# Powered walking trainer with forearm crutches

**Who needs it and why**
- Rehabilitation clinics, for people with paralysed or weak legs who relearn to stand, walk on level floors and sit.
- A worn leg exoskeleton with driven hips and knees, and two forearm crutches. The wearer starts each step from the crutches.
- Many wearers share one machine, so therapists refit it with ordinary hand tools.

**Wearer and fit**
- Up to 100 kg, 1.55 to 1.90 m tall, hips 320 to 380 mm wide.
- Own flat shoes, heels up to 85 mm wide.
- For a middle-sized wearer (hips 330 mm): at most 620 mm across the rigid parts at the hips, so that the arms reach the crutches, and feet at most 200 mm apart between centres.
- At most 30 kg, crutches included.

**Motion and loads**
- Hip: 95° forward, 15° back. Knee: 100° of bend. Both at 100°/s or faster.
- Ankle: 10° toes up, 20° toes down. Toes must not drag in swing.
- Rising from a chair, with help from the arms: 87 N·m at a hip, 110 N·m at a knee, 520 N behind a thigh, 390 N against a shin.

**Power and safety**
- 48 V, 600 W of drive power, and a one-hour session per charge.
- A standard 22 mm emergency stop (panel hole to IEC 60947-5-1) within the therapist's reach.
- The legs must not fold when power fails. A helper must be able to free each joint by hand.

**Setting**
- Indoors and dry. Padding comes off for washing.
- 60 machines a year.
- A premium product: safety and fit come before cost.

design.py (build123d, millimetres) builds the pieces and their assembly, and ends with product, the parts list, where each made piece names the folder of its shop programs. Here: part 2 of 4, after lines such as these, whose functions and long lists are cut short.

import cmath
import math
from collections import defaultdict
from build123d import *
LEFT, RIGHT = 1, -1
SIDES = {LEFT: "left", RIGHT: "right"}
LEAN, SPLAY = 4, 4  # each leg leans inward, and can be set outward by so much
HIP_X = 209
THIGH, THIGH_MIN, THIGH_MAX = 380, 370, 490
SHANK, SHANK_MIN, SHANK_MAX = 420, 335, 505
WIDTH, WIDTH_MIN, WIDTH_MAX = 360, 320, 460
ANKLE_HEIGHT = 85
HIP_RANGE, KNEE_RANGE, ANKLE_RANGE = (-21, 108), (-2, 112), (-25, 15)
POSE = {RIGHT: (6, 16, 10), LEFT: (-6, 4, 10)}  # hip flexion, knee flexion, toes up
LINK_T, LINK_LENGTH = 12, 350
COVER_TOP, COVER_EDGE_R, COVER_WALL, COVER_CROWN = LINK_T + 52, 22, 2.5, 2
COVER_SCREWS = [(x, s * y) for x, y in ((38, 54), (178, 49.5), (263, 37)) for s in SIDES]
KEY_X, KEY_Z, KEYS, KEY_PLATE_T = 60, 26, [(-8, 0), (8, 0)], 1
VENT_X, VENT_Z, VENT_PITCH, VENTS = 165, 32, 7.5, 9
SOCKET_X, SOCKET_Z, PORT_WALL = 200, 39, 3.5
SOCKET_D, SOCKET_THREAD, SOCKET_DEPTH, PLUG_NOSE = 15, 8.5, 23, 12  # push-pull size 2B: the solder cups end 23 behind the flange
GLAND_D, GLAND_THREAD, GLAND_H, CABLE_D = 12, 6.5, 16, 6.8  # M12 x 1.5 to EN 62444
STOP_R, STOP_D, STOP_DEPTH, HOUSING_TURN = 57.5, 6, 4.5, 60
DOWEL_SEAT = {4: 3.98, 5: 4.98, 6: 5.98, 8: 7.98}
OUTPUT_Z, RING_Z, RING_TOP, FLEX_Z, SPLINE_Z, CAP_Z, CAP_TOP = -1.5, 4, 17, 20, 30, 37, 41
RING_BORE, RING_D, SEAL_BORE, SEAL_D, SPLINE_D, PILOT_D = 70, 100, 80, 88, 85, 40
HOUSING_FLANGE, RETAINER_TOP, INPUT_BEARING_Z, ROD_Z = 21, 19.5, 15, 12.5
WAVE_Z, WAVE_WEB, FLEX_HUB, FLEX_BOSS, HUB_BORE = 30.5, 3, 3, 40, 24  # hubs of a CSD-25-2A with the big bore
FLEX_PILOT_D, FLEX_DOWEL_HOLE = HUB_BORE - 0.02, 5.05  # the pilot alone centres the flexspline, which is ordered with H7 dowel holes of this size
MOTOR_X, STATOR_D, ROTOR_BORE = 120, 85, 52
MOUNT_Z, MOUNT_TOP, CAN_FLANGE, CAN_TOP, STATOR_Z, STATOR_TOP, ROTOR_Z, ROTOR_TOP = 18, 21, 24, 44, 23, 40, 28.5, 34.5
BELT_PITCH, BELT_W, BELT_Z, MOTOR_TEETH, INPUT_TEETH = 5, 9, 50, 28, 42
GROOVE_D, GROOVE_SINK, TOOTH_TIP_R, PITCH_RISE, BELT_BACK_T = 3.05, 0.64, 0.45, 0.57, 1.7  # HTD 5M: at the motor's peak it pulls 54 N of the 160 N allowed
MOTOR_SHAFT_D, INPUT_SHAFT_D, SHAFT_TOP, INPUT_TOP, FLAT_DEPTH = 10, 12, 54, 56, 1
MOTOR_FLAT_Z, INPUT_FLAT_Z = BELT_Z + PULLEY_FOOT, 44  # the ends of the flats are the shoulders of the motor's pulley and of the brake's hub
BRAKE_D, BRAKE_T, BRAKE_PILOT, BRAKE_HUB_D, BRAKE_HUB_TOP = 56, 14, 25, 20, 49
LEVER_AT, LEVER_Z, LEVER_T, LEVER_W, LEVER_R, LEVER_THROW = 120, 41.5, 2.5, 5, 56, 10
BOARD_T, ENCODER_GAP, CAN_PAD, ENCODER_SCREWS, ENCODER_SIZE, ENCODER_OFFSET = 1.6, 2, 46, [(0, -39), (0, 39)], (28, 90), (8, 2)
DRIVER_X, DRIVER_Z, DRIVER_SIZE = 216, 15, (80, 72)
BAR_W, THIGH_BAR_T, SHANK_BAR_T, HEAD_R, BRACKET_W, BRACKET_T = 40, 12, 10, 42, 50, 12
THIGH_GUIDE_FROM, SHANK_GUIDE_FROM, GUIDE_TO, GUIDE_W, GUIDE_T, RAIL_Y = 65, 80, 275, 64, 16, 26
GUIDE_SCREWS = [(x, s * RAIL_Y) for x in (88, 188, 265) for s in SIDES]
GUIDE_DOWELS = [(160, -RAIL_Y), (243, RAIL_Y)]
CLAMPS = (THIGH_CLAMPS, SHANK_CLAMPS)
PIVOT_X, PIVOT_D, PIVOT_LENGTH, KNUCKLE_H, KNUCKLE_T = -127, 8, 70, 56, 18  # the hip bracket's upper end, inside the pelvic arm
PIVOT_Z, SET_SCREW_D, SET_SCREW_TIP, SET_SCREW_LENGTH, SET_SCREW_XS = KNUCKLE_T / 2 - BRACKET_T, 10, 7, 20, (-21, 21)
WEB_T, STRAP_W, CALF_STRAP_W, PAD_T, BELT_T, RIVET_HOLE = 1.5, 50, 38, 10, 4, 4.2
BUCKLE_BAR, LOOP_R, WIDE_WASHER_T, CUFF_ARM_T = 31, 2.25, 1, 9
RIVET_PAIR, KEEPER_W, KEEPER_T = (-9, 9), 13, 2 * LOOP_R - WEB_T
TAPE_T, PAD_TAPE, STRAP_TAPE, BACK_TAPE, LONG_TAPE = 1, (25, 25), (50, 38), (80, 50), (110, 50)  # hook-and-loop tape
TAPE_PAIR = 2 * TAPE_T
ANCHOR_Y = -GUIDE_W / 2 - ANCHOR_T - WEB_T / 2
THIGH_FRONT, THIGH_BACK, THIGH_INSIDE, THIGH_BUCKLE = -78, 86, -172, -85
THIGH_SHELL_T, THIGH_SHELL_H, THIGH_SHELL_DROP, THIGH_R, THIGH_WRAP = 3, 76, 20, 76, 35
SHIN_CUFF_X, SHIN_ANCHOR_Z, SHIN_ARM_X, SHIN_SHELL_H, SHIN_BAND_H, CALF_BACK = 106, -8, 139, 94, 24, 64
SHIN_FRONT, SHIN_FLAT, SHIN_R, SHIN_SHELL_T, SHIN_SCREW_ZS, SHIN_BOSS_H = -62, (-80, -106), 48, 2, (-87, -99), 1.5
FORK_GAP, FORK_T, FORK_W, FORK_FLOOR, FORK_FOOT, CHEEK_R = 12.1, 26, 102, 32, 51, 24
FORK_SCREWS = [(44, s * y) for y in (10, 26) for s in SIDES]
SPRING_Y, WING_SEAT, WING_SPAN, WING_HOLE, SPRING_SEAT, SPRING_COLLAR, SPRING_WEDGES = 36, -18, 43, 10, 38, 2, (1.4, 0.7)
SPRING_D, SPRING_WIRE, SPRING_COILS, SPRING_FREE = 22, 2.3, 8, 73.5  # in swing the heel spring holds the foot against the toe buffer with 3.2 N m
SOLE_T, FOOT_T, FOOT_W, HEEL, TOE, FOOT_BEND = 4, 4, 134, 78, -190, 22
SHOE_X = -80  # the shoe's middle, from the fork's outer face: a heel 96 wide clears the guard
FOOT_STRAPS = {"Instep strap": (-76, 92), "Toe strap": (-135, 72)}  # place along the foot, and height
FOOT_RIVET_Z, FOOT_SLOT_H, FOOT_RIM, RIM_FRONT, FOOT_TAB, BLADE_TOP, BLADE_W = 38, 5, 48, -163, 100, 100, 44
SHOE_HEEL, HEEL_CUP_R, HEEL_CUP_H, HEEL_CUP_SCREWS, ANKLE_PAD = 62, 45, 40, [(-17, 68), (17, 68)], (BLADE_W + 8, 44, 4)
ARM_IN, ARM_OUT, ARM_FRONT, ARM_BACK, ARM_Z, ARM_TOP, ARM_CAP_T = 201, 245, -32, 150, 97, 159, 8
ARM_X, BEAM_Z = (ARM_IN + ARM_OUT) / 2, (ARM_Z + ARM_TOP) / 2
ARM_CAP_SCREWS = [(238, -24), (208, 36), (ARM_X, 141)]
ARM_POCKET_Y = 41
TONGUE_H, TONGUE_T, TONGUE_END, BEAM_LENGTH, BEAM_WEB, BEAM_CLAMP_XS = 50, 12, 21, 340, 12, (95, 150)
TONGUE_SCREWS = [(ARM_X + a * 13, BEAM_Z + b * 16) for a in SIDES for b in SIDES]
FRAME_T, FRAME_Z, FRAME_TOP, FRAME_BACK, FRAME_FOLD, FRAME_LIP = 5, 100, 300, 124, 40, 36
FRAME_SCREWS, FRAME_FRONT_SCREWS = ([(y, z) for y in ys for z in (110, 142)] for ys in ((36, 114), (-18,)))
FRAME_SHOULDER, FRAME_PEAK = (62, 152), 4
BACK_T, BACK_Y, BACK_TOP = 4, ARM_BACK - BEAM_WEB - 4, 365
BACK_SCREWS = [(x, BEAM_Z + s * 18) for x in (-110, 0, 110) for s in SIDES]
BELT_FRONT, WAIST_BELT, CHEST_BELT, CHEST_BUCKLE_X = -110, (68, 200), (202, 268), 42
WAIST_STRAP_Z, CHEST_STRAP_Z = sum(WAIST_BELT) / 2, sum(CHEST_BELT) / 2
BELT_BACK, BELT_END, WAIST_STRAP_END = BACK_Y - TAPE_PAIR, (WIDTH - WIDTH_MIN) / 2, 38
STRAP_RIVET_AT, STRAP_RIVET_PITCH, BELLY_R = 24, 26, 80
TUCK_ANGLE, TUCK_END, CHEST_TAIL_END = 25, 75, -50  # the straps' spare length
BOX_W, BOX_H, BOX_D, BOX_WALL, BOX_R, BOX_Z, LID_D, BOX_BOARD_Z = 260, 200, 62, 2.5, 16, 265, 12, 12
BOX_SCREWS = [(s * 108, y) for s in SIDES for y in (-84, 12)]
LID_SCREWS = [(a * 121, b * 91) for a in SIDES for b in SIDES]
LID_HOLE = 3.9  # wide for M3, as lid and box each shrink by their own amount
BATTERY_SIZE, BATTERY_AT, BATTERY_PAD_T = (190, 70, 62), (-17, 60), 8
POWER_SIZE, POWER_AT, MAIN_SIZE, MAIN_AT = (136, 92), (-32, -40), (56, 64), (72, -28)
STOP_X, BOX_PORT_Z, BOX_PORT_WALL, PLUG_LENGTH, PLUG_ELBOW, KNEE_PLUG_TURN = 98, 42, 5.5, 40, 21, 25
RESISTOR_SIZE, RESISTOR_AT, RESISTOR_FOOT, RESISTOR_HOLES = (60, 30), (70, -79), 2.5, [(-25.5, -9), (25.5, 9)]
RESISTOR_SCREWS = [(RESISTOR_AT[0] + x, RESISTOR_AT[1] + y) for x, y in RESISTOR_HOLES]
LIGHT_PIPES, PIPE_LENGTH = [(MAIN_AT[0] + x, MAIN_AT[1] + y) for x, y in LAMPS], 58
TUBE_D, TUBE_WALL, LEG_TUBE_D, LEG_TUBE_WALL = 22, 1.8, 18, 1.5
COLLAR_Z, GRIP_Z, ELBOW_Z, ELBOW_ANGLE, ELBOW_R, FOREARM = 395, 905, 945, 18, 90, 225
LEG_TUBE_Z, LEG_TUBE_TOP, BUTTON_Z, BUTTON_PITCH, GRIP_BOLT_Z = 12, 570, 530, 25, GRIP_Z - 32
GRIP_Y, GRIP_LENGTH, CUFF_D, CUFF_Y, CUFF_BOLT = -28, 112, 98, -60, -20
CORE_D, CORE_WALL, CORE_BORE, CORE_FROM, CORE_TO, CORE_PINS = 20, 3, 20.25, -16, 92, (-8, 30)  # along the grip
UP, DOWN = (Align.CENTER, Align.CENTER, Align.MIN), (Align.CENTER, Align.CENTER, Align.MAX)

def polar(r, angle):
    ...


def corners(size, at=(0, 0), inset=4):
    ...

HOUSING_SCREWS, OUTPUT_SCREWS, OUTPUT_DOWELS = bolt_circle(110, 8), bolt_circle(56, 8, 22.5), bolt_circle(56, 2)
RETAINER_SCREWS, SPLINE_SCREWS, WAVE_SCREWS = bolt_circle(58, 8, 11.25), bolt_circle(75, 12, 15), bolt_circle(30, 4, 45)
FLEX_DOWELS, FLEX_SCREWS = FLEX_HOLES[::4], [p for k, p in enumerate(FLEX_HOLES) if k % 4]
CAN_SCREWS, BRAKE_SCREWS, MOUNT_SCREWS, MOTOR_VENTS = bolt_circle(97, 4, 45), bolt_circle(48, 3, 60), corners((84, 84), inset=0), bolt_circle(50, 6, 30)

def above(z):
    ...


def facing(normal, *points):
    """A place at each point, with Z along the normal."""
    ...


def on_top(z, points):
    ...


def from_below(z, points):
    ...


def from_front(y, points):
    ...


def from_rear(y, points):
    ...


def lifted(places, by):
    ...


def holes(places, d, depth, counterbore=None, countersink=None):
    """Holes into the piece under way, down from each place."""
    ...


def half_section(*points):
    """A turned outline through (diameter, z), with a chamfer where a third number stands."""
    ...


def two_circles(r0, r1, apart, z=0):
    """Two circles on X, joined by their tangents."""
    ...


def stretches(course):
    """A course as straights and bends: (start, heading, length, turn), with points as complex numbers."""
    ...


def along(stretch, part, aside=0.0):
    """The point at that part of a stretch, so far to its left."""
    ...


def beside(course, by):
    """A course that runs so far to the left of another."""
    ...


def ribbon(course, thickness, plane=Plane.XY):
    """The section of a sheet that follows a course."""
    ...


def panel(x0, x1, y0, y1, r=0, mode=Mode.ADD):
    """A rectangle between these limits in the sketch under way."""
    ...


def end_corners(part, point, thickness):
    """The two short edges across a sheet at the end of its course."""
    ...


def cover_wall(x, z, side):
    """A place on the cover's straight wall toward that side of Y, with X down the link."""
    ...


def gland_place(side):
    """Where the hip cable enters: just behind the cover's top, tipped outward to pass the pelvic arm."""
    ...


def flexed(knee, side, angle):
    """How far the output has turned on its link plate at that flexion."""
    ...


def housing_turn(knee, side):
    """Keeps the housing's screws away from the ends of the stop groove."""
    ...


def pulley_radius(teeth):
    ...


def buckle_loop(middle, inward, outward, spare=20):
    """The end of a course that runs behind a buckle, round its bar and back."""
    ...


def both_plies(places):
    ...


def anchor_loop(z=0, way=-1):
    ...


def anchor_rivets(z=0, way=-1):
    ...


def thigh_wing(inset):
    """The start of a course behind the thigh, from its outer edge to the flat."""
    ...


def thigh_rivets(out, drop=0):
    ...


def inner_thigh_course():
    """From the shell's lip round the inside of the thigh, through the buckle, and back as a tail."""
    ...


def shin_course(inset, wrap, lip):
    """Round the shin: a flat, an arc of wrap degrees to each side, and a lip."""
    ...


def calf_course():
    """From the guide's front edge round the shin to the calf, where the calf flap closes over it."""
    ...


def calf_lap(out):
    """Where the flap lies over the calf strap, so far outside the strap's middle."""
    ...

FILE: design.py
def spring_length():
    """Between the heel spring's seats as the robot stands."""
    seat = complex(SPRING_SEAT - SPRING_COLLAR, SPRING_Y) * cmath.exp(-1j * math.radians(POSE[RIGHT][2]))
    return round(abs(seat - complex(WING_SEAT + SPRING_COLLAR, SPRING_Y)) - sum(SPRING_WEDGES), 2)


def make_spring():
    return make_ring(SPRING_D - 2 * SPRING_WIRE, SPRING_D, spring_length())


def outer_flange(z, out=0.0):
    """A point beside the footplate's outer flange, which leans with the leg. X is outward from the fork's face at the ankle, Z up from the floor."""
    return (z - ANKLE_HEIGHT) * math.tan(math.radians(LEAN)) + (FOOT_T / 2 + out) / math.cos(math.radians(LEAN)), z


FOOT_Z = SOLE_T + FOOT_T / 2
FOOT_OUT = outer_flange(FOOT_Z)[0]
FOOT_IN = FOOT_OUT - FOOT_W
FOOT_COURSE = [(FOOT_IN, BLADE_TOP), (FOOT_IN, FOOT_Z, FOOT_BEND), (FOOT_OUT, FOOT_Z, FOOT_BEND), outer_flange(FOOT_TAB)]
FOOT_LAP, TAPE_LAP = (FOOT_T + WEB_T) / 2, WEB_T + TAPE_PAIR
TREAD_X, TREAD_W = along(stretches(FOOT_COURSE)[2], 0.5)[0], stretches(FOOT_COURSE)[2][2]
INSOLE_W = TREAD_W - 2 * (TREAD_X - SHOE_X)


def tread(x=0, z=0, heel=HEEL, r=24, width=TREAD_W):
    with BuildSketch(above(z)) as sketch:
        panel(x - width / 2, x + width / 2, TOE, heel, r)
    return sketch.sketch


def foot_rivets(y, out):
    """A strap's rivets on the outer flange."""
    (x, z), (across, rise) = outer_flange(FOOT_RIVET_Z), polar(1, -LEAN)
    return lifted(facing((across, 0, rise), *[(x, y + at, z) for at in RIVET_PAIR]), out)


def fork_place():
    """The fork in the left foot's coordinates."""
    return Pos(0, 0, ANKLE_HEIGHT) * Rot(0, 90 + LEAN, 0) * Pos(0, 0, -FORK_T / 2)


def make_footplate(side):
    middle = (TREAD_X, FOOT_Z)
    with BuildPart() as plate:
        extrude(tread(TREAD_X, SOLE_T), FOOT_T)
        for front, top in ((-FORK_W / 2, FOOT_TAB), (RIM_FRONT, FOOT_RIM)):  # the outer rim carries the toe load back to the ankle
            extrude(ribbon([middle, FOOT_COURSE[2], outer_flange(top)], FOOT_T, Plane.XZ.offset(-front)), FORK_W / 2 - front, dir=(0, 1, 0))
        for front, top in ((-BLADE_W / 2, BLADE_TOP), (RIM_FRONT, FOOT_RIM)):
            extrude(ribbon([(FOOT_IN, top), FOOT_COURSE[1], middle], FOOT_T, Plane.XZ.offset(-front)), BLADE_W / 2 - front, dir=(0, 1, 0))
        fillet([e for e in plate.edges() if abs(e.length - FOOT_T) < 0.01 and e.center().Z > FOOT_RIVET_Z], 7)
        holes([fork_place() * p for p in on_top(FORK_T / 2 + FOOT_T, [(0, 0), *FORK_SCREWS])], 6.6, FOOT_T)
        holes([p for y, _ in FOOT_STRAPS.values() for p in foot_rivets(y, FOOT_T)], RIVET_HOLE, 2 * FOOT_T)
        with BuildSketch(Plane.YZ.offset(FOOT_IN)):  # each strap turns back through a slot
            with Locations(*[(y, FOOT_RIVET_Z) for y, _ in FOOT_STRAPS.values()]):
                RectangleRounded(CALF_STRAP_W + 2, FOOT_SLOT_H, 1)
        extrude(amount=FOOT_T, both=True, mode=Mode.SUBTRACT)
        holes(heel_cup_screws(LEFT), 4.5, FOOT_T, countersink=8.96)
        if side == RIGHT:
            mirror(about=Plane.YZ, mode=Mode.REPLACE)
    return plate.part


def heel_cup_screws(side):
    return from_below(SOLE_T, [(side * SHOE_X + x, y) for x, y in HEEL_CUP_SCREWS])


def make_heel_cup():
    with BuildPart() as cup:
        extrude(tread(width=INSOLE_W), 11)
        with Locations((0, SHOE_HEEL - HEEL_CUP_R)):
            Cylinder(HEEL_CUP_R + 5, HEEL_CUP_H, align=UP)
            Cylinder(HEEL_CUP_R, HEEL_CUP_H, align=UP, mode=Mode.SUBTRACT)
        with BuildSketch():
            panel(-60, 60, TOE, SHOE_HEEL - 12)
        extrude(amount=HEEL_CUP_H, mode=Mode.SUBTRACT)
        fillet(cup.edges().group_by(Axis.Z)[-1].filter_by(GeomType.CIRCLE), 1.5)
        holes(from_below(0, HEEL_CUP_SCREWS), 5, 9)
    return cup.part


def make_sole():
    with BuildPart() as sole:
        extrude(tread(), SOLE_T)
    return sole.part


def make_insole():
    with BuildPart() as insole:
        extrude(tread(heel=SHOE_HEEL - 1, r=34, width=INSOLE_W), 4)
    return insole.part


def foot_strap(top):
    """From the outer rim over the shoe, through the inner rim's slot, and back onto itself."""
    r = FOOT_LAP + TAPE_T
    inside, outside, turn = FOOT_IN + r, FOOT_IN - r, FOOT_RIVET_Z + FOOT_SLOT_H / 2 - r
    return [outer_flange(FOOT_RIVET_Z - 11, FOOT_LAP), (*outer_flange(top, FOOT_LAP), 22), (inside, top, 28), (inside, turn, r), (outside, turn, r),
            (outside, top + TAPE_LAP, 28), (TREAD_X + 30, top + TAPE_LAP)]


def foot_pile(top):
    """Loop tape faces the strap from its rivets to the hook tape at its tip, which so holds in full on a shoe of 30 less or 65 more girth."""
    return beside([outer_flange(FOOT_RIVET_Z + 8, FOOT_LAP), *foot_strap(top)[1:-1], (FOOT_IN + 25, top + TAPE_LAP)], -(WEB_T + TAPE_T) / 2)


# ---------------------------------------------------------------- Pelvis

def hip_place(side):
    """A hip's axis in the pelvis, with the leg hanging straight."""
    out, drop = polar(1, LEAN)
    return Location(Plane((side * HIP_X, 0, 0), (-side * drop, 0, -out), (side * out, 0, -drop)))


def frame_screws(x, side=LEFT, screws=FRAME_SCREWS):
    return facing((-side, 0, 0), *[(side * x, y, z) for y, z in screws])


def splay_place(side):
    """The hip bracket's pivot in the pelvis, turned to the middle of the splay setting."""
    return hip_place(side) * Pos(PIVOT_X, 0, OUTPUT_Z + PIVOT_Z) * Rot(0, -SPLAY / 2, 0)


def pivot_mouth(side):
    at = splay_place(side).position
    return from_front(ARM_FRONT, [(at.X, at.Z)])[0]


def knuckle_face(x):
    """How far the knuckle's outer face lies from the pivot there, with the leg set fully inward."""
    flat, rise = polar(1, SPLAY / 2)
    return round((KNUCKLE_T / 2 - x * rise) / flat, 2)


def knuckle_seat(side):
    return splay_place(side) * Pos(0, 0, knuckle_face(-KNUCKLE_H / 2))


def make_pelvic_arm(side):
    seat = knuckle_seat(LEFT)
    with BuildPart() as arm:
        with BuildSketch(above(ARM_Z)):
            panel(ARM_IN, ARM_OUT, ARM_FRONT, ARM_BACK, 4)
        extrude(amount=ARM_TOP - ARM_Z)
        with BuildSketch(above(ARM_TOP)):
            for inside, front, back in ((20, 30, 106), (4, ARM_POCKET_Y, 106), (15, ARM_POCKET_Y, ARM_BACK - 19)):
                panel(ARM_IN + inside, ARM_OUT - 4, front, back, 9)
        extrude(amount=-56, mode=Mode.SUBTRACT)
        with BuildSketch(seat):  # the fork for the hip bracket; its floor ends the splay setting both ways
            panel(-KNUCKLE_H, KNUCKLE_H, -BRACKET_W / 2 - 0.05, BRACKET_W / 2 + 0.05)
        extrude(amount=-30, mode=Mode.SUBTRACT)
        holes([seat * p for p in from_below(0, [(x, 0) for x in SET_SCREW_XS])], SET_SCREW_D, 30)
        holes([pivot_mouth(LEFT)], DOWEL_SEAT[PIVOT_D], ARM_POCKET_Y + 2 - ARM_FRONT)  # drilled from the front, where the pin's end shows
        holes(on_top(ARM_TOP, ARM_CAP_SCREWS), 4, 9)
        holes(from_rear(ARM_BACK, TONGUE_SCREWS), 6, 14)
        holes(frame_screws(ARM_IN), 5, 12)
        if side == RIGHT:
            mirror(about=Plane.YZ, mode=Mode.REPLACE)
    return arm.part


def make_arm_cap(side):
    with BuildPart() as cap:
        with BuildSketch(above(ARM_TOP)):
            panel(WIDTH / 2 + FRAME_T + 0.5, ARM_OUT, ARM_FRONT, ARM_BACK, 4)
        extrude(amount=ARM_CAP_T)
        fillet(cap.edges().group_by(Axis.Z)[-1], 3)
        with BuildSketch(above(ARM_TOP)):
            for front, back in ((-16, 28), (44, 132)):
                panel(ARM_IN - 12, ARM_OUT - 4, front, back, 8)
        extrude(amount=5, mode=Mode.SUBTRACT)
        holes(on_top(ARM_TOP + ARM_CAP_T, ARM_CAP_SCREWS), 4.5, ARM_CAP_T, counterbore=(7.5, 4.5))
        if side == RIGHT:
            mirror(about=Plane.YZ, mode=Mode.REPLACE)
    return cap.part


def make_frame_spacer():
    """Symmetric about its own middle plane across X, so one piece serves both sides."""
    thickness = ARM_IN - WIDTH / 2 - FRAME_T
    with BuildPart() as spacer:
        with BuildSketch(Plane.YZ):
            panel(ARM_FRONT + 4, FRAME_BACK - 2, 101, 149, 4)
            for front, back, rim in ((-10, 28, 11), (43, 107, 4)):
                panel(front, back, 101 + rim, 149 - rim, 6, Mode.SUBTRACT)
        extrude(amount=thickness / 2, both=True)
        holes(frame_screws(-thickness / 2), 5.5, thickness)
        holes(frame_screws(-thickness / 2, screws=FRAME_FRONT_SCREWS), 5, thickness)
    return spacer.part


def frame_lip(at, out=0.0):
    """A point so far along the side frame's folded lip, and so far outside its middle."""
    ahead, inward = polar(1, FRAME_FOLD)
    return (WIDTH + FRAME_T) / 2 - at * inward + out * ahead, ARM_FRONT - at * ahead - out * inward


def lip_rivets(z, out, side=LEFT):
    (x, y), (across, ahead) = frame_lip(STRAP_RIVET_AT, out), polar(1, FRAME_FOLD)
    return facing((side * across, -ahead, 0), *[(side * x, y, z + s * STRAP_RIVET_PITCH / 2) for s in SIDES])


FRAME_COURSE = [(frame_lip(0)[0], FRAME_BACK), (*frame_lip(0), 9), frame_lip(FRAME_LIP)]


def make_side_frame(side):
    with BuildPart() as frame:
        extrude(ribbon(FRAME_COURSE, FRAME_T, above(FRAME_Z)), FRAME_TOP - FRAME_Z, dir=(0, 0, 1))
        with BuildSketch(Plane.YZ.offset(WIDTH / 2)) as cut:  # a solid blade that tapers to the chest strap
            Polygon(FRAME_SHOULDER, (FRAME_BACK, FRAME_SHOULDER[1]), (FRAME_BACK, FRAME_TOP), (FRAME_PEAK, FRAME_TOP), align=None)
            fillet(cut.vertices().sort_by_distance((*FRAME_SHOULDER, 0))[0], 30)
            panel(52, 102, 113, 139, 10)
        extrude(amount=FRAME_T, mode=Mode.SUBTRACT)
        fillet([e for y in (FRAME_PEAK, FRAME_BACK) for e in end_corners(frame, (FRAME_COURSE[0][0], y), FRAME_T)] + end_corners(frame, FRAME_COURSE[-1], FRAME_T), 10)
        holes(frame_screws(WIDTH / 2, screws=FRAME_SCREWS + FRAME_FRONT_SCREWS), 5.5, FRAME_T)
        holes(lip_rivets(WAIST_STRAP_Z, 3) + lip_rivets(CHEST_STRAP_Z, 3), RIVET_HOLE, 6)
        if side == RIGHT:
            mirror(about=Plane.YZ, mode=Mode.REPLACE)
    return frame.part


def make_tongue():
    inner, outer = BEAM_CLAMP_XS[0] - (WIDTH_MAX - WIDTH) / 2, BEAM_CLAMP_XS[1] + (WIDTH - WIDTH_MIN) / 2
    with BuildPart() as tongue:
        with BuildSketch():
            panel(TONGUE_END, ARM_OUT, -TONGUE_H / 2, TONGUE_H / 2, 4)
            with Locations(((inner + outer) / 2, 0)):
                SlotOverall(outer - inner + 8, 8.5, mode=Mode.SUBTRACT)
        extrude(amount=TONGUE_T)
        holes(on_top(TONGUE_T, [(x, z - BEAM_Z) for x, z in TONGUE_SCREWS]), 6.6, TONGUE_T, counterbore=(11, 6.5))
    return tongue.part


def make_rear_beam():
    with BuildPart() as beam:
        with BuildSketch(above(-BEAM_WEB)):
            RectangleRounded(BEAM_LENGTH, ARM_TOP - ARM_Z, 3)
            for s in SIDES:
                panel(s * 14, s * 80, -13, 13, 8, Mode.SUBTRACT)
        extrude(amount=BEAM_WEB + TONGUE_T)
        Box(BEAM_LENGTH, TONGUE_H + 0.1, TONGUE_T, align=UP, mode=Mode.SUBTRACT)
        holes(on_top(0, [(s * x, 0) for x in BEAM_CLAMP_XS for s in SIDES]), 8, BEAM_WEB)
        holes(on_top(0, [(x, z - BEAM_Z) for x, z in BACK_SCREWS]), 4, BEAM_WEB)
    return beam.part


def make_back_plate():
    with BuildPart() as plate:
        with BuildSketch():
            panel(-120, 120, ARM_Z, BACK_TOP, 10)
            panel(-BELT_END, BELT_END, 168, 262, 12, Mode.SUBTRACT)
            for s in SIDES:
                panel(s * 14, s * 102, 288, BACK_TOP - 16, 12, Mode.SUBTRACT)
        extrude(amount=BACK_T)
        holes(on_top(BACK_T, BACK_SCREWS + [(x, BOX_Z + y) for x, y in BOX_SCREWS]), 4.5, BACK_T, countersink=8.96)
        holes(on_top(BACK_T, [(-x, BOX_Z + y) for x, y in RESISTOR_SCREWS]), 3, BACK_T)
    return plate.part


def make_pad(width, height, thickness):
    with BuildPart() as pad:
        with BuildSketch():
            RectangleRounded(width, height, 10)
        extrude(amount=thickness)
    return pad.part


def belly_corner(out, y, r):
    """Where a line beside the frame's lip meets the belt's front."""
    x, start = frame_lip(0, out)
    return x - (start - y) * math.tan(math.radians(FRAME_FOLD)), y, r


def flank_corner(inset):
    """Where a course so far inside the side frame's middle rounds its fold."""
    return (WIDTH + FRAME_T) / 2 - inset, ARM_FRONT + inset * math.tan(math.radians(FRAME_FOLD / 2)), 44 - inset


def belt_course():
    """One wing of a belt, from the belly round to the back plate."""
    inset, front, back = (FRAME_T + BELT_T) / 2, BELT_FRONT + BELT_T / 2, BELT_BACK - BELT_T / 2
    flank = flank_corner(inset)
    return [(0, front), belly_corner(-inset, front, BELLY_R), flank, (flank[0], back, 95), (BELT_END, back)]


def flank_pad_course():
    """Inside both belts, over their rivets."""
    inset = (FRAME_T + PAD_T) / 2 + BELT_T + TAPE_PAIR
    flank = flank_corner(inset)
    return [frame_lip(FRAME_LIP + 18, -inset), flank, (flank[0], 34)]


def back_pad_course():
    """Seen from the side: down the back plate, and on over the belts' ends."""
    upper, lower = BELT_BACK - PAD_T / 2, BELT_BACK - BELT_T - PAD_T / 2
    return [(upper, BACK_TOP), (upper, CHEST_BELT[1] + 28, 30), (lower, CHEST_BELT[1] + 4, 30), (lower, WAIST_BELT[0])]


def torso_strap(side, ahead=0, r=BELLY_R, start=4):
    """From the side frame's lip to the belt's front, or so far ahead of it."""
    out = (FRAME_T + WEB_T) / 2
    return [(side * p[0], *p[1:]) for p in (frame_lip(start, out), belly_corner(out, BELT_FRONT - WEB_T / 2 - ahead, r))]


def chest_strap(side):
    """The left strap is sewn round the buckle's bar. The right one runs through the ladder lock; its folded tail lets out 300 of girth."""
    loop = buckle_loop((CHEST_BUCKLE_X, BELT_FRONT - WEB_T / 2), (-side, 0), (0, -1))
    if side == LEFT:
        return torso_strap(side) + loop
    tail, fold = (beside([*torso_strap(side, start=FRAME_LIP), (CHEST_TAIL_END, loop[0][1])], side * ply * 2 * LOOP_R) for ply in (1, 2))
    return [*torso_strap(side), *loop[:2], tail[1], (*tail[0], LOOP_R), (*fold[0], LOOP_R), *fold[1:]]

def underlap(start=4):
    """The left waist strap, faced with loop tape throughout. Its spare end is tucked back under it; let out, it takes the whole hook tape at 230 more girth."""
    middle = complex(-stretches(belt_course())[0][2], BELT_FRONT + BELT_T / 2 + BELLY_R)
    under = BELLY_R + (BELT_T + WEB_T) / 2 + TAPE_T
    plies = []
    for r in (under + 2 * LOOP_R, under):
        bend, fold = middle - complex(r * math.tan(math.radians(TUCK_ANGLE / 2)), r), middle - complex(4, r) * complex(*polar(1, -TUCK_ANGLE))
        plies.append([(bend.real, bend.imag, r), (fold.real, fold.imag, LOOP_R)])
    return [*torso_strap(LEFT, TAPE_T + 2 * LOOP_R, start=start), *plies[0], *plies[1][::-1], (TUCK_END, middle.imag - under)]


def box_port(side, y):
    return Location(Plane((side * BOX_W / 2, y, BOX_PORT_Z), (0, 1, 0), (side, 0, 0)))


LEG_PORTS = {s: box_port(-s, -70) for s in SIDES}
SWITCH_PORT, CHARGE_PORT = box_port(1, 8), box_port(-1, -10)
STOP_PORT = Location(Plane((STOP_X, BOX_H / 2, 32), (1, 0, 0), (0, 1, 0)))
BOX_BOARD_SCREWS = corners(POWER_SIZE, POWER_AT) + corners(MAIN_SIZE, MAIN_AT)


def make_control_box():
    with BuildPart() as box:
        with BuildSketch():
            RectangleRounded(BOX_W, BOX_H, BOX_R)
        extrude(amount=BOX_D)
        with BuildSketch(above(BOX_WALL)):
            RectangleRounded(BOX_W - 2 * BOX_WALL, BOX_H - 2 * BOX_WALL, BOX_R - BOX_WALL)
            with Locations(*LID_SCREWS):
                Circle(5, mode=Mode.SUBTRACT)
        extrude(amount=BOX_D, mode=Mode.SUBTRACT)
        with BuildSketch():  # the battery's bay
            with Locations(BATTERY_AT):
                Rectangle(BATTERY_SIZE[0] + 6, BATTERY_SIZE[1] + 6)
                Rectangle(BATTERY_SIZE[0] + 0.6, BATTERY_SIZE[1] + 0.6, mode=Mode.SUBTRACT)
        extrude(amount=26)
        with Locations(*BOX_SCREWS):
            Cylinder(5.5, 10, align=UP)
        with Locations(*BOX_BOARD_SCREWS):
            Cylinder(4, BOX_BOARD_Z, align=UP)
        holes(from_below(0, BOX_SCREWS), 5, 10)
        with Locations(RESISTOR_AT):  # the braking resistor sits on the back plate, which takes its heat
            Box(RESISTOR_SIZE[0] + 4, RESISTOR_SIZE[1] + 4, BOX_WALL, align=UP, mode=Mode.SUBTRACT)
        holes(on_top(BOX_BOARD_Z, BOX_BOARD_SCREWS) + on_top(BOX_D, LID_SCREWS), 4, 8)
        with Locations(*LEG_PORTS.values()):
            Cylinder(13, BOX_PORT_WALL, align=DOWN)
        holes(LEG_PORTS.values(), SOCKET_D + 0.3, BOX_PORT_WALL)
        holes([SWITCH_PORT], 16.3, BOX_WALL)
        holes([CHARGE_PORT], 8.3, BOX_WALL)
        holes([STOP_PORT], 22.3, BOX_WALL)  # IEC 60947-5-1 panel hole
    return box.part


def make_box_lid():
    with BuildPart() as lid:
        with BuildSketch():
            RectangleRounded(BOX_W, BOX_H, BOX_R)
        extrude(amount=LID_D)
        fillet(lid.edges().group_by(Axis.Z)[-1], 4)
        with BuildSketch():
            RectangleRounded(BOX_W - 2 * BOX_WALL, BOX_H - 2 * BOX_WALL, BOX_R - BOX_WALL)
            with Locations(*LID_SCREWS):
                Circle(5, mode=Mode.SUBTRACT)
        extrude(amount=LID_D - BOX_WALL, mode=Mode.SUBTRACT)
        with BuildSketch():
            with Locations((0, POWER_AT[1])), GridLocations(VENT_PITCH, 0, 15, 1):
                SlotOverall(50, 2, rotation=90)
        extrude(amount=LID_D, mode=Mode.SUBTRACT)
        holes(on_top(LID_D, LID_SCREWS), LID_HOLE, LID_D, counterbore=(6.5, 5.5))
        with Locations(*on_top(LID_D, LIGHT_PIPES)):
            Cylinder(3.5, LID_D, align=DOWN)
        holes(on_top(LID_D, LIGHT_PIPES), 3.2, LID_D)
        with Locations((0, BOX_WALL + 4.5 - BOX_H / 2, LID_D - BOX_WALL)):  # with the lid upside down, this key lands on the battery
            Box(4, 8, LID_D + 6, align=DOWN)
    return lid.part


# Webbing and pads: course, width, thickness and punched holes. The pads are closed-cell foam with a knitted face, and peel off for washing.
STRAP_Y, WAIST_LAP, LINER = BELT_FRONT - WEB_T / 2, TAPE_T + 2 * LOOP_R + TAPE_LAP, (THIGH_SHELL_T + PAD_T) / 2 + TAPE_PAIR
LIP_HOLES = {s: lip_rivets(0, (FRAME_T + WEB_T) / 2, s) for s in SIDES}
PADS = {
    "Thigh liner": ([*thigh_wing(LINER), (THIGH_BACK - LINER, THIGH_INSIDE + LINER, THIGH_R - LINER), (-14, THIGH_INSIDE + LINER)], THIGH_SHELL_H + 8, PAD_T),
    "Shin pad": (shin_course((SHIN_SHELL_T + PAD_T) / 2 + TAPE_PAIR, 90, 20), 104, PAD_T),
    "Flank pad": (flank_pad_course(), CHEST_BELT[1] - WAIST_BELT[0], PAD_T),
    "Back pad": (back_pad_course(), 164, PAD_T),
}
BANDS = {
    "Outer thigh strap": ([*anchor_loop(), (ANCHOR_Y, -25, 3), (THIGH_FRONT, -32, 14), *buckle_loop((THIGH_FRONT, THIGH_BUCKLE), (0, -1), (-1, 0))], STRAP_W, WEB_T, anchor_rivets()),
    "Inner thigh strap": (inner_thigh_course(), STRAP_W, WEB_T, both_plies(thigh_rivets((THIGH_SHELL_T + WEB_T) / 2))),
    "Calf strap": (calf_course(), CALF_STRAP_W, WEB_T, anchor_rivets(SHIN_ANCHOR_Z)),
    "Calf flap": ([*anchor_loop(SHIN_ANCHOR_Z, 1), (-ANCHOR_Y, -34, 3), (CALF_BACK + TAPE_LAP, -56, 20), *calf_lap(TAPE_LAP)[1:]],
                  CALF_STRAP_W, WEB_T, anchor_rivets(SHIN_ANCHOR_Z, 1)),
    **{name: (belt_course(), span[1] - span[0], BELT_T, lip_rivets(0, -(FRAME_T + BELT_T) / 2))
       for name, span in (("Waist belt", WAIST_BELT), ("Chest belt", CHEST_BELT))},
    **{f"Chest strap {name}": (chest_strap(s), STRAP_W, WEB_T, LIP_HOLES[s]) for s, name in SIDES.items()},
    "Waist strap left": (underlap(), STRAP_W, WEB_T, LIP_HOLES[LEFT]),
    "Waist strap right": (torso_strap(RIGHT, WAIST_LAP, 60) + [(WAIST_STRAP_END, STRAP_Y - WAIST_LAP)], STRAP_W, WEB_T, LIP_HOLES[RIGHT]),
    **{name: (foot_strap(top), CALF_STRAP_W, WEB_T, [Rot(-90, 0, 0) * p for p in foot_rivets(0, FOOT_LAP)]) for name, (_, top) in FOOT_STRAPS.items()},
}
PILES = {
    "Waist loop tape": (beside(underlap(FRAME_LIP + 18), (WEB_T + TAPE_T) / 2), STRAP_W, TAPE_T),
    **{name.replace("strap", "loop tape"): (foot_pile(top), CALF_STRAP_W, TAPE_T) for name, (_, top) in FOOT_STRAPS.items()},
}


# ---------------------------------------------------------------- Crutch

def forearm_end():
    """The upper end of the bent tube."""
    return Pos(0, ELBOW_R, ELBOW_Z) * Rot(-ELBOW_ANGLE, 0, 0) * Pos(0, -ELBOW_R, FOREARM)


def across(*heights, at=16):
    return facing((1, 0, 0), *[(at, 0, z) for z in heights])


LENGTH_HOLES = [BUTTON_Z + k * BUTTON_PITCH for k in range(-3, 4)]


def make_crutch_tube():
    end = forearm_end().position
    with BuildPart() as tube:
        with BuildLine(Plane.YZ):
            FilletPolyline((0, COLLAR_Z), (0, ELBOW_Z + ELBOW_R * math.tan(math.radians(ELBOW_ANGLE / 2))), (end.Y, end.Z), radius=ELBOW_R)
        with BuildSketch(above(COLLAR_Z)):
            Circle(TUBE_D / 2)
            Circle(TUBE_D / 2 - TUBE_WALL, mode=Mode.SUBTRACT)
        sweep()
        holes(across(*LENGTH_HOLES), 6.2, 32)
        holes(across(GRIP_BOLT_Z) + [forearm_end() * across(CUFF_BOLT)[0]], 5.2, 32)
    return tube.part


def make_crutch_leg():
    with BuildPart() as tube:
        with BuildSketch(above(LEG_TUBE_Z)):
            Circle(LEG_TUBE_D / 2)
            Circle(LEG_TUBE_D / 2 - LEG_TUBE_WALL, mode=Mode.SUBTRACT)
        extrude(amount=LEG_TUBE_TOP - LEG_TUBE_Z)
        holes(across(BUTTON_Z), 6.2, 32)
    return tube.part


def make_crutch_collar():
    with BuildPart() as collar:
        revolve(half_section((LEG_TUBE_D + 0.25, -10, 0.5), (23, -10), (27, -4), (27, 16, 1), (TUBE_D + 0.15, 16, 0.5), (TUBE_D + 0.15, 0), (LEG_TUBE_D + 0.25, 0)))
    return collar.part


def make_grip_block():
    with BuildPart() as block:
        with BuildSketch(above(-48)):
            panel(-16, 16, GRIP_Y, 16, 5)
        extrude(amount=64)
        holes([Pos(0, 0, 16)], TUBE_D + 0.25, 64, countersink=TUBE_D + 1.25)
        holes(across(GRIP_BOLT_Z - GRIP_Z), 5.2, 32)
        holes(from_front(GRIP_Y, [(0, 0)]), CORE_BORE, -GRIP_Y)
        holes([Pos(0, GRIP_Y - CORE_PINS[0], 0) * across(0)[0]], 4, 32)
    return block.part


def make_grip_core():
    """Carries the hand's load into the grip block."""
    with BuildPart() as core:
        with BuildSketch(above(CORE_FROM)):
            Circle(CORE_D / 2)
            Circle(CORE_D / 2 - CORE_WALL, mode=Mode.SUBTRACT)
        extrude(amount=CORE_TO - CORE_FROM)
        holes(across(*CORE_PINS), 4, 32)
    return core.part


def make_grip():
    with BuildPart() as grip:
        revolve(half_section((CORE_BORE, 0), (30, 0, 1), (34, 30), (34, GRIP_LENGTH - 20), (40, GRIP_LENGTH - 10), (40, GRIP_LENGTH, 2), (26, GRIP_LENGTH, 0.5), (26, GRIP_LENGTH - 18),
                             (CORE_BORE, GRIP_LENGTH - 18)))
        holes(across(CORE_PINS[1], at=18), 4, 36)
    return grip.part


def make_forearm_cuff():
    with BuildPart() as cuff:
        with BuildSketch(above(-36)):
            RectangleRounded(32, 32, 10)
            with Locations((0, CUFF_Y)):
                Circle(CUFF_D / 2)
                Circle(CUFF_D / 2 - 3.5, mode=Mode.SUBTRACT)
            panel(-6, 6, CUFF_Y, CUFF_Y - CUFF_D, mode=Mode.SUBTRACT)
        extrude(amount=40)
        holes([Pos(0, 0, 0)], TUBE_D + 0.4, 36)
        holes(across(CUFF_BOLT), 5.4, 32)
    return cuff.part


# ---------------------------------------------------------------- Bought parts

HEADS = {"ISO4762": {3: (5.5, 3), 4: (7, 4), 5: (8.5, 5), 6: (10, 6), 8: (13, 8)},
         "ISO7380": {3: (5.7, 1.65), 4: (7.6, 2.2), 5: (9.5, 2.75), 6: (10.5, 3.3), 8: (14, 4.4)},
         "ISO10642": {3: (6.72, 0), 4: (8.96, 0), 5: (11.2, 0)}}
ELBOW_EXIT = Pos(0, 0, PLUG_ELBOW) * Rot(90, 0, 0)


def make_screw(name):
    standard, size = SCREWS[name].split(" M")
    d, length = map(int, size.split("x"))
    head, high = HEADS[standard][d]
    crown = {"ISO4762": [(d, 0), (head, 0), (head, high, d / 12)], "ISO7380": [(d, 0), (head, 0), (head, 0.15 * high), (0.9 * head, 0.4 * high), (0.42 * head, high)],
             "ISO10642": [(d, (d - head) / 2), (head, 0)]}[standard]
    with BuildPart() as screw:
        revolve(half_section((0, -length), (d, -length), *crown, (0, high)))
        with BuildSketch(above(high)):
            RegularPolygon(d * (0.46 if standard == "ISO4762" else 0.34), 6)
        extrude(amount=-0.45 * d, mode=Mode.SUBTRACT)
    return screw.part


def make_ring(bore, outside, length):
    """Washers, spacers, bearing rings, seals; without a bore, dowels and magnets."""
    with BuildPart() as ring:
        revolve(half_section((bore, 0), (outside, 0), (outside, length), (bore, length)))
    return ring.part


def make_race(face, pitch, width=5):
    d = pitch + math.copysign(0.1, face - pitch)
    return make_turned((face, 0), (d, 0), (d, 1.5), (d + 2, width / 2), (d, width - 1.5), (d, width), (face, width))


def make_nut(d, flats, high, collar=0):
    with BuildPart() as nut:
        with BuildSketch():
            RegularPolygon(flats / 2, 6, major_radius=False)
        extrude(amount=high)
        Cylinder(flats / 2 - 0.3, high + collar, align=UP)
        Hole(d / 2)
    return nut.part


def make_turned(*points):
    with BuildPart() as part:
        revolve(half_section(*points))
    return part.part


def make_rivet(grip):
    with BuildPart() as rivet:
        revolve(half_section((0, -grip - 2.4), (4.4, -grip - 1.6), (7, -grip), (4, -grip), (4, 0), (7, 0), (4.4, 1.6), (0, 2.4)))
    return rivet.part


def make_leg_socket():
    with BuildPart() as socket:
        revolve(half_section((0, -SOCKET_DEPTH), (9, -SOCKET_DEPTH), (9, 4 - SOCKET_DEPTH), (14, 4 - SOCKET_DEPTH), (14, -SOCKET_THREAD), (SOCKET_D, -SOCKET_THREAD), (SOCKET_D, 0),
                             (18, 0), (18, 1.5, 0.5), (12, 1.5), (12, 1.4 - PLUG_NOSE), (0, 1.4 - PLUG_NOSE)))
        Box(1.6, 13.8, 8, mode=Mode.SUBTRACT)  # keyways
    return socket.part


def make_gland():
    with BuildPart() as gland:
        revolve(half_section((0, -GLAND_THREAD), (GLAND_D, -GLAND_THREAD), (GLAND_D, GLAND_H, 2), (0, GLAND_H)))
        for z, high in ((0, 3), (6, 7)):  # the body's hexagon and the cap nut
            with BuildSketch(above(z)):
                RegularPolygon(7, 6, major_radius=False)
            extrude(amount=high)
        Hole(CABLE_D / 2)
    return gland.part


def make_set_screw():
    with BuildPart() as screw:
        revolve(half_section((0, 0), (SET_SCREW_D, 0, (SET_SCREW_D - SET_SCREW_TIP) / 2), (SET_SCREW_D, SET_SCREW_LENGTH, 0.8), (0, SET_SCREW_LENGTH)))
        with BuildSketch(above(SET_SCREW_LENGTH)):
            RegularPolygon(2.5, 6, major_radius=False)
        extrude(amount=-6, mode=Mode.SUBTRACT)
    return screw.part


def make_plug(elbow, keyed=0):
    back = [(SOCKET_D, PLUG_ELBOW + 7, 1), (0, PLUG_ELBOW + 7)] if elbow else [(SOCKET_D, 22, 1), (11, 22), (11, PLUG_LENGTH, 1), (0, PLUG_LENGTH)]
    with BuildPart() as plug:
        revolve(half_section((0, 1.5 - PLUG_NOSE), (12, 1.5 - PLUG_NOSE, 0.4), (12, 1.5), (SOCKET_D, 1.5), *back))
        Box(1.56, 13.6, 7, rotation=(0, 0, keyed))  # keys
        if elbow:
            with Locations(ELBOW_EXIT):
                Cylinder(5.5, PLUG_LENGTH, align=UP)
    return plug.part


def make_o_ring():
    with BuildPart() as ring:
        Torus(42.2, 0.5)
    return ring.part


def make_flexspline():
    with BuildPart() as cup:
        revolve(half_section((HUB_BORE, FLEX_Z), (FLEX_BOSS, FLEX_Z), (FLEX_BOSS, FLEX_Z + 1), (63, FLEX_Z + 1), (63, CAP_Z - 0.5), (61.6, CAP_Z - 0.5), (61.6, FLEX_Z + 1.7),
                             (FLEX_BOSS, FLEX_Z + 1.7), (FLEX_BOSS, FLEX_Z + FLEX_HUB), (HUB_BORE, FLEX_Z + FLEX_HUB)))
        holes(on_top(FLEX_Z + FLEX_HUB, FLEX_SCREWS), 4.5, FLEX_HUB)
        holes(on_top(FLEX_Z + FLEX_HUB, FLEX_DOWELS), FLEX_DOWEL_HOLE, FLEX_HUB)
    return cup.part


def make_circular_spline():
    with BuildPart() as ring:
        revolve(half_section((63.4, SPLINE_Z), (SPLINE_D, SPLINE_Z, 0.4), (SPLINE_D, CAP_Z), (63.4, CAP_Z)))
        holes(on_top(CAP_Z, SPLINE_SCREWS), 3.4, CAP_Z - SPLINE_Z)
    return ring.part


def make_wave_generator():
    with BuildPart() as cam:
        revolve(half_section((HUB_BORE, WAVE_Z, 0.4), (61.4, WAVE_Z, 0.4), (61.4, WAVE_Z + 6), (38, WAVE_Z + 6), (38, WAVE_Z + WAVE_WEB), (HUB_BORE, WAVE_Z + WAVE_WEB)))
        holes(on_top(WAVE_Z + WAVE_WEB, WAVE_SCREWS), 3.4, WAVE_WEB)
    return cam.part


def make_brake():
    """On the reducer's input, so that it holds without the belt. It slips at 110 N m at the joint, 157 with the gear's friction, under the reducer's momentary 184."""
    top, bore = CAP_TOP + BRAKE_T, BRAKE_HUB_D + 0.4
    with BuildPart() as brake:
        revolve(half_section((BRAKE_PILOT, CAP_TOP, 0.3), (BRAKE_D, CAP_TOP), (BRAKE_D, top), (bore, top), (bore, INPUT_FLAT_Z), (BRAKE_PILOT, INPUT_FLAT_Z)))
        holes(from_below(CAP_TOP, BRAKE_SCREWS), 3, 8)
    return brake.part


def make_brake_lever():
    """Cams the brake open without power, only as long as a finger holds it: it has no detent, and springs back."""
    with BuildPart() as lever:
        with BuildSketch(above(LEVER_Z)):
            Circle(BRAKE_D / 2 + 3)
            panel(20, LEVER_R, -BRAKE_D, BRAKE_D, mode=Mode.INTERSECT)
            panel(20, LEVER_R, -LEVER_W / 2, LEVER_W / 2)
            Circle(BRAKE_D / 2 + 0.05, mode=Mode.SUBTRACT)
        extrude(amount=LEVER_T)
        with BuildSketch(above(LEVER_Z)):
            panel(LEVER_R - 6, LEVER_R, -LEVER_W / 2, LEVER_W / 2)
        extrude(amount=10)
    return lever.part


def make_resistor():
    with BuildPart() as resistor:
        Box(*RESISTOR_SIZE, RESISTOR_FOOT, align=UP)
        Box(RESISTOR_SIZE[0] - 18, RESISTOR_SIZE[1], 14, align=UP)
        holes(on_top(RESISTOR_FOOT, RESISTOR_HOLES), 3.4, RESISTOR_FOOT)
    return resistor.part


def make_brake_hub():
    r = INPUT_SHAFT_D / 2 + 0.01
    with BuildPart() as hub:
        with BuildSketch(above(INPUT_FLAT_Z)):
            Circle(BRAKE_HUB_D / 2)
            Circle(r, mode=Mode.SUBTRACT)
            panel(r + 0.01 - FLAT_DEPTH, r + 1, -4, 4)
        extrude(amount=BRAKE_HUB_TOP - INPUT_FLAT_Z)
    return hub.part


def make_belt():
    with BuildPart() as belt:
        for back, mode in ((BELT_BACK_T, Mode.ADD), (0, Mode.SUBTRACT)):
            extrude(two_circles(pulley_radius(INPUT_TEETH) + back, pulley_radius(MOTOR_TEETH) + back, MOTOR_X), BELT_W / 2, both=True, mode=mode)
    return belt.part


def make_block(length, width, height, r):
    with BuildPart() as block:
        with BuildSketch():
            RectangleRounded(length, width, r)
        extrude(amount=height)
    return block.part


def make_buckle():
    """A closed side-release buckle for 50 mm webbing, with a ladder lock at each end."""
    with BuildPart() as buckle:
        with BuildSketch():
            RectangleRounded(82, 60, 5)
        extrude(amount=9)
        fillet(buckle.edges().group_by(Axis.Z)[-1], 1.5)
        with BuildSketch():
            for s in SIDES:
                panel(s * 25, s * 37, -26, 26)
        extrude(amount=9, mode=Mode.SUBTRACT)
        with GridLocations(78, 0, 2, 1):
            Box(6, 52, 2 * LOOP_R + 0.1, align=UP, mode=Mode.SUBTRACT)
        with Locations(*[(s * BUCKLE_BAR, 0, 1.5) for s in SIDES]):
            Cylinder(1.5, 54, rotation=(90, 0, 0))
        with BuildSketch(above(9)):  # the release tabs, and the seam between plug and socket
            with GridLocations(0, 72, 1, 2):
                Circle(14)
            panel(17, 18, -31, 31)
        extrude(amount=-3, mode=Mode.SUBTRACT)
    return buckle.part


def make_snap_button():
    inside = LEG_TUBE_D / 2 - LEG_TUBE_WALL - 1
    with BuildPart() as clip:
        extrude(ribbon([(-inside, 5), (-inside, -32, 5), (inside, -32, 5), (inside, 5)], 0.6, Plane.XZ), 3, both=True)
        with Locations(*facing((1, 0, 0), (inside, 0, 0)), *facing((-1, 0, 0), (-inside, 0, 0))):
            Cylinder(2.98, 6.5, align=UP)
    return clip.part


# ---------------------------------------------------------------- Where each copy sits, what it moves with, and when it is fitted

HIP_HEIGHT = ANKLE_HEIGHT - (hip_place(RIGHT) * Rot(0, 0, POSE[RIGHT][0]) * Pos(THIGH, 0, -OUTPUT_Z) * Rot(0, 0, -POSE[RIGHT][1]) * Pos(SHANK, 0, (FORK_T - SHANK_BAR_T) / 2)).position.Z
PELVIS = Pos(0, 0, HIP_HEIGHT)
BOX = PELVIS * Location(Plane((0, BACK_Y + BACK_T, BOX_Z), (-1, 0, 0), (0, 1, 0)))
UPRIGHT, FLIP = Rot(90, 0, 0), Rot(180, 0, 0)
PLACES, BODIES, JOINS, GROUPS = defaultdict(list), defaultdict(list, pelvis=[]), [], []
JOINTS, STOPS, COUPLES, SPRINGS, CORDS, SLINGS, BENDS = ([] for _ in range(7))
BACK = (0, 0, -1)


def spot(place, *point):
    return [round(v, 3) for v in (place * Pos(*point or (0, 0, 0))).position]


def heading(place, *way):
    return [round(v, 6) for v in (place * Pos(*way)).position - place.position]


def tape_name(kind, size):
    return f"{kind} tape {size[0]}x{size[1]}"


def sew(piece, *tapes):
    JOINS.extend([tape, piece, "sew"] for tape in tapes)


def stick(piece, *tapes):
    JOINS.extend([tape, piece, "glue"] for tape in tapes)


class Stage:
    """A sub-assembly: its frame, the body that it moves with, and its steps."""

    def __init__(self, name, frame, body):
        self.name, self.frame, self.body, self.steps = name, frame, body, []

    def aside(self, name, at=Location(), body=None):
        return Stage(f"{self.name} {name}", self.frame * at, body or self.body)

    def copy(self, piece, at, body=None):
        PLACES[piece].append(self.frame * at)
        BODIES[body or self.body].append(name := f"{piece}-{len(PLACES[piece])}")
        return name

    def put(self, piece, at=Location(), way=(0, 0, 1), travel=70, body=None, join=None, **how):
        """One copy, coming from that way of its own place."""
        name = self.copy(piece, at, body)
        self.steps.append({"put": [name], **(how or {"from": heading(self.frame * at, *way), "travel": travel})})
        if join:
            JOINS.append([name, *join])
        return name

    def put_all(self, piece, places, way=(0, 0, 1), travel=70, body=None, join=None):
        """Parallel copies in one step."""
        names = [self.copy(piece, at, body) for at in places]
        self.steps.append({"put": names, "from": heading(self.frame * places[0], *way), "travel": travel})
        JOINS.extend([name, *join] for name in names if join)
        return names

    def put_unit(self, parts, at=Location(), way=(0, 0, 1), **how):
        """The parts of a bought unit, each as (piece, body), or with its own place in the unit as a third."""
        names = [self.copy(piece, at * own[0] if own else at, body) for piece, body, *own in parts]
        self.steps.append({"put": names, **(how or {"from": heading(self.frame * at, *way), "travel": 70})})
        return names

    def bearing(self, size, z, shaft, outer_body, way=(0, 0, 1)):
        """Pressed onto its shaft by the inner ring."""
        inner, _ = self.put_unit([(f"Bearing {size} inner", self.body), (f"Bearing {size} outer", outer_body)], Pos(0, 0, z), way)
        JOINS.append([inner, shaft, "press"])

    def tape(self, size, at, base, join, body=None, **how):
        """Hook tape on its base, under the loop tape that it gives for the piece above."""
        hook, loop = self.put_unit([(tape_name("Hook", size), body), (tape_name("Loop", size), body, Pos(0, 0, TAPE_T))], at, **how)
        JOINS.append([hook, base, join])
        return loop

    def fit(self, stage, way=(0, 0, 1), travel=80):
        GROUPS.append({"group": stage.name, "steps": stage.steps})
        self.steps.append({"put": ["@" + stage.name], "from": heading(stage.frame, *way), "travel": travel})


def build_reducer(m, parent, link):
    """Output bearing, strain-wave set, input shaft and brake. The output stays with the parent link."""
    turning, release = f"{m.name} input", f"{m.name} release"
    out = m.aside("output", m.straight, parent)
    m.flange = out.put("Output flange")
    out.put_all("Dowel 5x16", on_top(OUTPUT_Z - 8, OUTPUT_DOWELS), BACK, join=(m.flange, "press"))
    out.put_unit([("Main bearing inner", parent), ("Main bearing outer", m.body)], Pos(0, 0, RING_Z))
    out.put("Bearing retainer")
    out.put_all("Countersunk M3x8", on_top(RETAINER_TOP, RETAINER_SCREWS))
    rod = out.put("Encoder rod", join=(m.flange, "press"))
    out.put("Encoder magnet", Pos(0, 0, INPUT_TOP - 2), join=(rod, "glue"))
    out.put("Wave washer", Pos(0, 0, INPUT_BEARING_Z - 0.5))
    out.put_all("Dowel 5x12", on_top(FLEX_Z - 8.5, FLEX_DOWELS), join=(m.flange, "press"))
    flexspline = out.put("Flexspline")
    out.put_all("Cap screw M4x12", on_top(FLEX_Z + FLEX_HUB, FLEX_SCREWS))
    m.put("Output seal", Pos(0, 0, 0.5), join=(link, "press"))
    m.fit(out)
    m.put("Joint housing", housing_turn(m.knee, m.side))
    m.put_all("Cap screw M5x16", [housing_turn(m.knee, m.side) * p for p in on_top(HOUSING_FLANGE, HOUSING_SCREWS)])
    m.put("Circular spline")
    wave = m.aside("wave generator", body=turning)
    shaft = m.input_shaft = wave.put("Input shaft")
    generator = wave.put("Wave generator")
    wave.put_all("Cap screw M3x6", on_top(WAVE_Z + WAVE_WEB, WAVE_SCREWS))
    wave.bearing(6801, INPUT_BEARING_Z, shaft, parent, BACK)
    wave.bearing(6801, CAP_Z, shaft, m.body)
    m.fit(wave)
    top = m.aside("cap")
    m.cap = top.put("Input cap")
    top.put("Cap O-ring", Pos(0, 0, CAP_Z + 1.95))
    m.brake, hub, lever = top.put_unit([("Brake", m.body), ("Brake hub", turning), ("Brake lever", release, Rot(0, 0, m.side * (LEVER_AT - LEVER_THROW / 2)))])
    JOINTS.append({"name": release, "type": "hinge", "on": m.body, "moves": release, "at": spot(m.frame, 0, 0, LEVER_Z), "axis": heading(m.frame, 0, 0, m.side),
                   "range": [0, LEVER_THROW], "holds_by": [lever, m.brake]})
    top.put_all("Countersunk M3x10", from_below(CAP_Z, BRAKE_SCREWS))
    m.fit(top)
    JOINS.append([hub, shaft, "glue"])
    m.last_in_reducer = m.put_all("Cap screw M3x16", on_top(CAP_TOP, SPLINE_SCREWS))[-1]
    COUPLES.append({"follows": turning, "drive": m.name, "ratio": 100, "between": [generator, flexspline], "unit": True})


def build_motor(m):
    turning = f"{m.name} rotor"
    motor = m.aside("motor", Pos(MOTOR_X, 0, 0))
    motor.put("Motor mount")
    core = motor.aside("core", body=turning)
    shaft = core.put("Rotor shaft")
    m.rotor = core.put("Motor rotor", Pos(0, 0, ROTOR_Z), join=(shaft, "glue"))
    core.put("Encoder magnet", Pos(0, 0, SHAFT_TOP - 2), join=(shaft, "glue"))
    core.bearing(6800, MOUNT_TOP, shaft, m.body, BACK)
    core.bearing(6800, CAP_Z, shaft, m.body)
    motor.fit(core)
    motor.put("Motor wave washer", Pos(0, 0, CAP_Z + 5))
    case = motor.aside("case")
    m.can = case.put("Motor can")
    m.stator = case.put("Motor stator", Pos(0, 0, STATOR_Z), BACK, join=(m.can, "glue"))
    motor.fit(case)
    motor.put_all("Cap screw M3x10", on_top(CAN_FLANGE, CAN_SCREWS))
    # Flats carry the torque of the brake's hub and of both pulleys; retaining compound takes up their play and keeps them on their shoulders.
    inward = Pos(0, 0, BELT_Z)
    small = motor.put("Motor pulley", inward, body=turning, join=(shaft, "glue"))
    m.fit(motor)
    feet = on_top(MOUNT_TOP, [(MOTOR_X + x, y) for x, y in MOUNT_SCREWS])
    m.put_all("Washer M4", feet)
    m.put_all("Cap screw M4x20", lifted(feet, 0.8))
    belt = m.put("Toothed belt", inward)
    large = m.put("Input pulley", inward * FLIP, BACK, body=f"{m.name} input", join=(m.input_shaft, "glue"))
    COUPLES.append({"follows": turning, "drive": f"{m.name} input", "between": [small, large], "belt": belt})


def panel_socket(stage, at, wall):
    socket = stage.put("Leg socket", at, travel=40)
    stage.put("Socket nut", at * Pos(0, 0, -wall) * FLIP, travel=25)
    return socket


def build_cover(m):
    shell = m.aside("cover")
    m.cover = shell.put(f"{'Shank' if m.knee else 'Thigh'} cover {SIDES[m.side]}")
    # The knurled inserts, here and in the control box, are melted in rather than pressed cold
    shell.put_all("Insert M3", from_below(LINK_T, COVER_SCREWS), join=(m.cover, "press"))
    front = cover_wall(KEY_X, KEY_Z, -m.side)
    shell.put("Key plate", front)
    m.key_places = [front * p for p in on_top(KEY_PLATE_T, KEYS)]
    m.keys = shell.put_all("Jog key", m.key_places)
    shell.put_all("Key nut", [front * p for p in from_below(-COVER_WALL, KEYS)], travel=20)
    m.rear = cover_wall(SOCKET_X, SOCKET_Z, m.side) * Rot(0, 0, 0 if m.knee else -m.side * KNEE_PLUG_TURN)
    m.rear_socket = panel_socket(shell, m.rear, PORT_WALL)
    if not m.knee:
        m.gland = shell.put("Cable gland", gland_place(m.side), travel=30)
        shell.put("Gland nut", gland_place(m.side) * Pos(0, 0, -PORT_WALL) * FLIP, travel=15)
    m.last_in_cover = shell.steps[-1]["put"][0]
    m.fit(shell)
    m.put_all("Cap screw M3x12", from_below(5, COVER_SCREWS))

def build_module(name, frame, body, parent, side, knee):
    """One hip or knee drive on its link plate."""
    m = Stage(name, frame, body)
    m.side, m.knee = side, knee
    m.straight = Rot(0, 0, flexed(knee, side, POSE[side][knee]))  # in line with the parent link
    m.link = m.put(f"{'Shank' if knee else 'Thigh'} link {SIDES[side]}")
    m.put_all("Dowel 4x16", on_top(-8, GUIDE_DOWELS), BACK, join=(m.link, "press"))
    build_reducer(m, parent, m.link)
    m.put("Cover gasket", Pos(0, 0, LINK_T), join=(m.link, "glue"))
    build_motor(m)
    m.encoders = []
    for x, foot, magnet, screw in ((0, CAP_TOP, INPUT_TOP, "Button screw M3x22"), (MOTOR_X, CAN_PAD, SHAFT_TOP, "Button screw M3x16")):
        spots, top = [(x + dx, y) for dx, y in ENCODER_SCREWS], magnet + ENCODER_GAP
        m.put_all(f"Spacer {top - foot}", on_top(foot, spots))
        m.encoders.append(m.put("Encoder board", Pos(x, 0, top + BOARD_T) * FLIP, BACK))
        m.put_all(screw, on_top(top + BOARD_T, spots))
    spots = corners(DRIVER_SIZE, (DRIVER_X, 0))
    m.put("Thermal pad", Pos(DRIVER_X - 6, 0, LINK_T), join=(m.link, "glue"))
    m.put_all("Spacer 3", on_top(LINK_T, spots))
    m.driver = m.put("Driver board", Pos(DRIVER_X, 0, DRIVER_Z))
    m.last_inside = m.put_all("Cap screw M3x12", on_top(DRIVER_Z + BOARD_T, spots))[-1]
    build_cover(m)
    axis = heading(frame, 0, 0, side if knee else -side)
    low, high = (limit - POSE[side][knee] for limit in (KNEE_RANGE if knee else HIP_RANGE))
    m.range = [low, high]
    JOINTS.append({"name": name, "type": "hinge", "on": parent, "moves": body, "at": spot(frame, 0, 0, 10), "axis": axis, "range": m.range})
    for part, x in (("input", 0), ("rotor", MOTOR_X)):
        JOINTS.append({"name": f"{name} {part}", "type": "hinge", "on": body, "moves": f"{name} {part}", "at": spot(frame, x, 0, CAP_Z), "axis": axis})
    return m


def bolt_output(m, piece, thickness, body):
    """The hip bracket or thigh bar, with its stop pin, on a module's output flange."""
    at = m.straight * Pos(0, 0, OUTPUT_Z)
    neck = m.aside("output link", at, body)
    link = neck.put(piece)
    pin = neck.put("Stop pin", Pos(-STOP_R, 0, STOP_DEPTH - 0.4 - OUTPUT_Z) * FLIP, BACK, join=(link, "press"))
    m.fit(neck, BACK)
    m.put_all("Cap screw M5x16", [at * p for p in from_below(5.5 - thickness, OUTPUT_SCREWS)], travel=30, body=body)
    STOPS.extend({"joint": m.name, "at": limit, "between": [pin, m.link]} for limit in m.range)
    return link


def clamp_slide(stage, name, seats, bar, body, axis, limits, screw="Button screw M8x25"):
    """Two screws through a slot press a bar onto its seat."""
    washers = stage.put_all("Washer M8", seats, travel=30)
    screws = stage.put_all(screw, lifted(seats, 1.6), travel=40)
    JOINTS.append({"name": name, "type": "slide", "on": stage.body, "moves": body, "at": spot(stage.frame * seats[1], 0, 0, -5), "axis": heading(stage.frame, *axis),
                   "range": limits, "holds_by": [washers[1], bar]})
    STOPS.extend({"joint": name, "at": limit, "between": [bar, screw]} for limit, screw in zip(limits, screws[::-1]))


def fit_guide(m, name, bar, body, thickness, limits):
    m.put("Shank guide" if m.knee else "Thigh guide", way=BACK)
    m.put_all("Cap screw M4x20", from_below(5 - GUIDE_T, GUIDE_SCREWS))
    clamp_slide(m, name, from_below(-thickness, CLAMPS[m.knee]), bar, body, (1, 0, 0), limits, f"Button screw M8x{20 if m.knee else 25}")


def rivet_webbing(stage, places, grip, body=None):
    """Wide washers keep the heads from pulling through."""
    stage.put_all("Wide washer", places, travel=20, body=body)
    stage.put_all(f"Rivet 4x{grip}", lifted(places, WIDE_WASHER_T), travel=20, body=body)
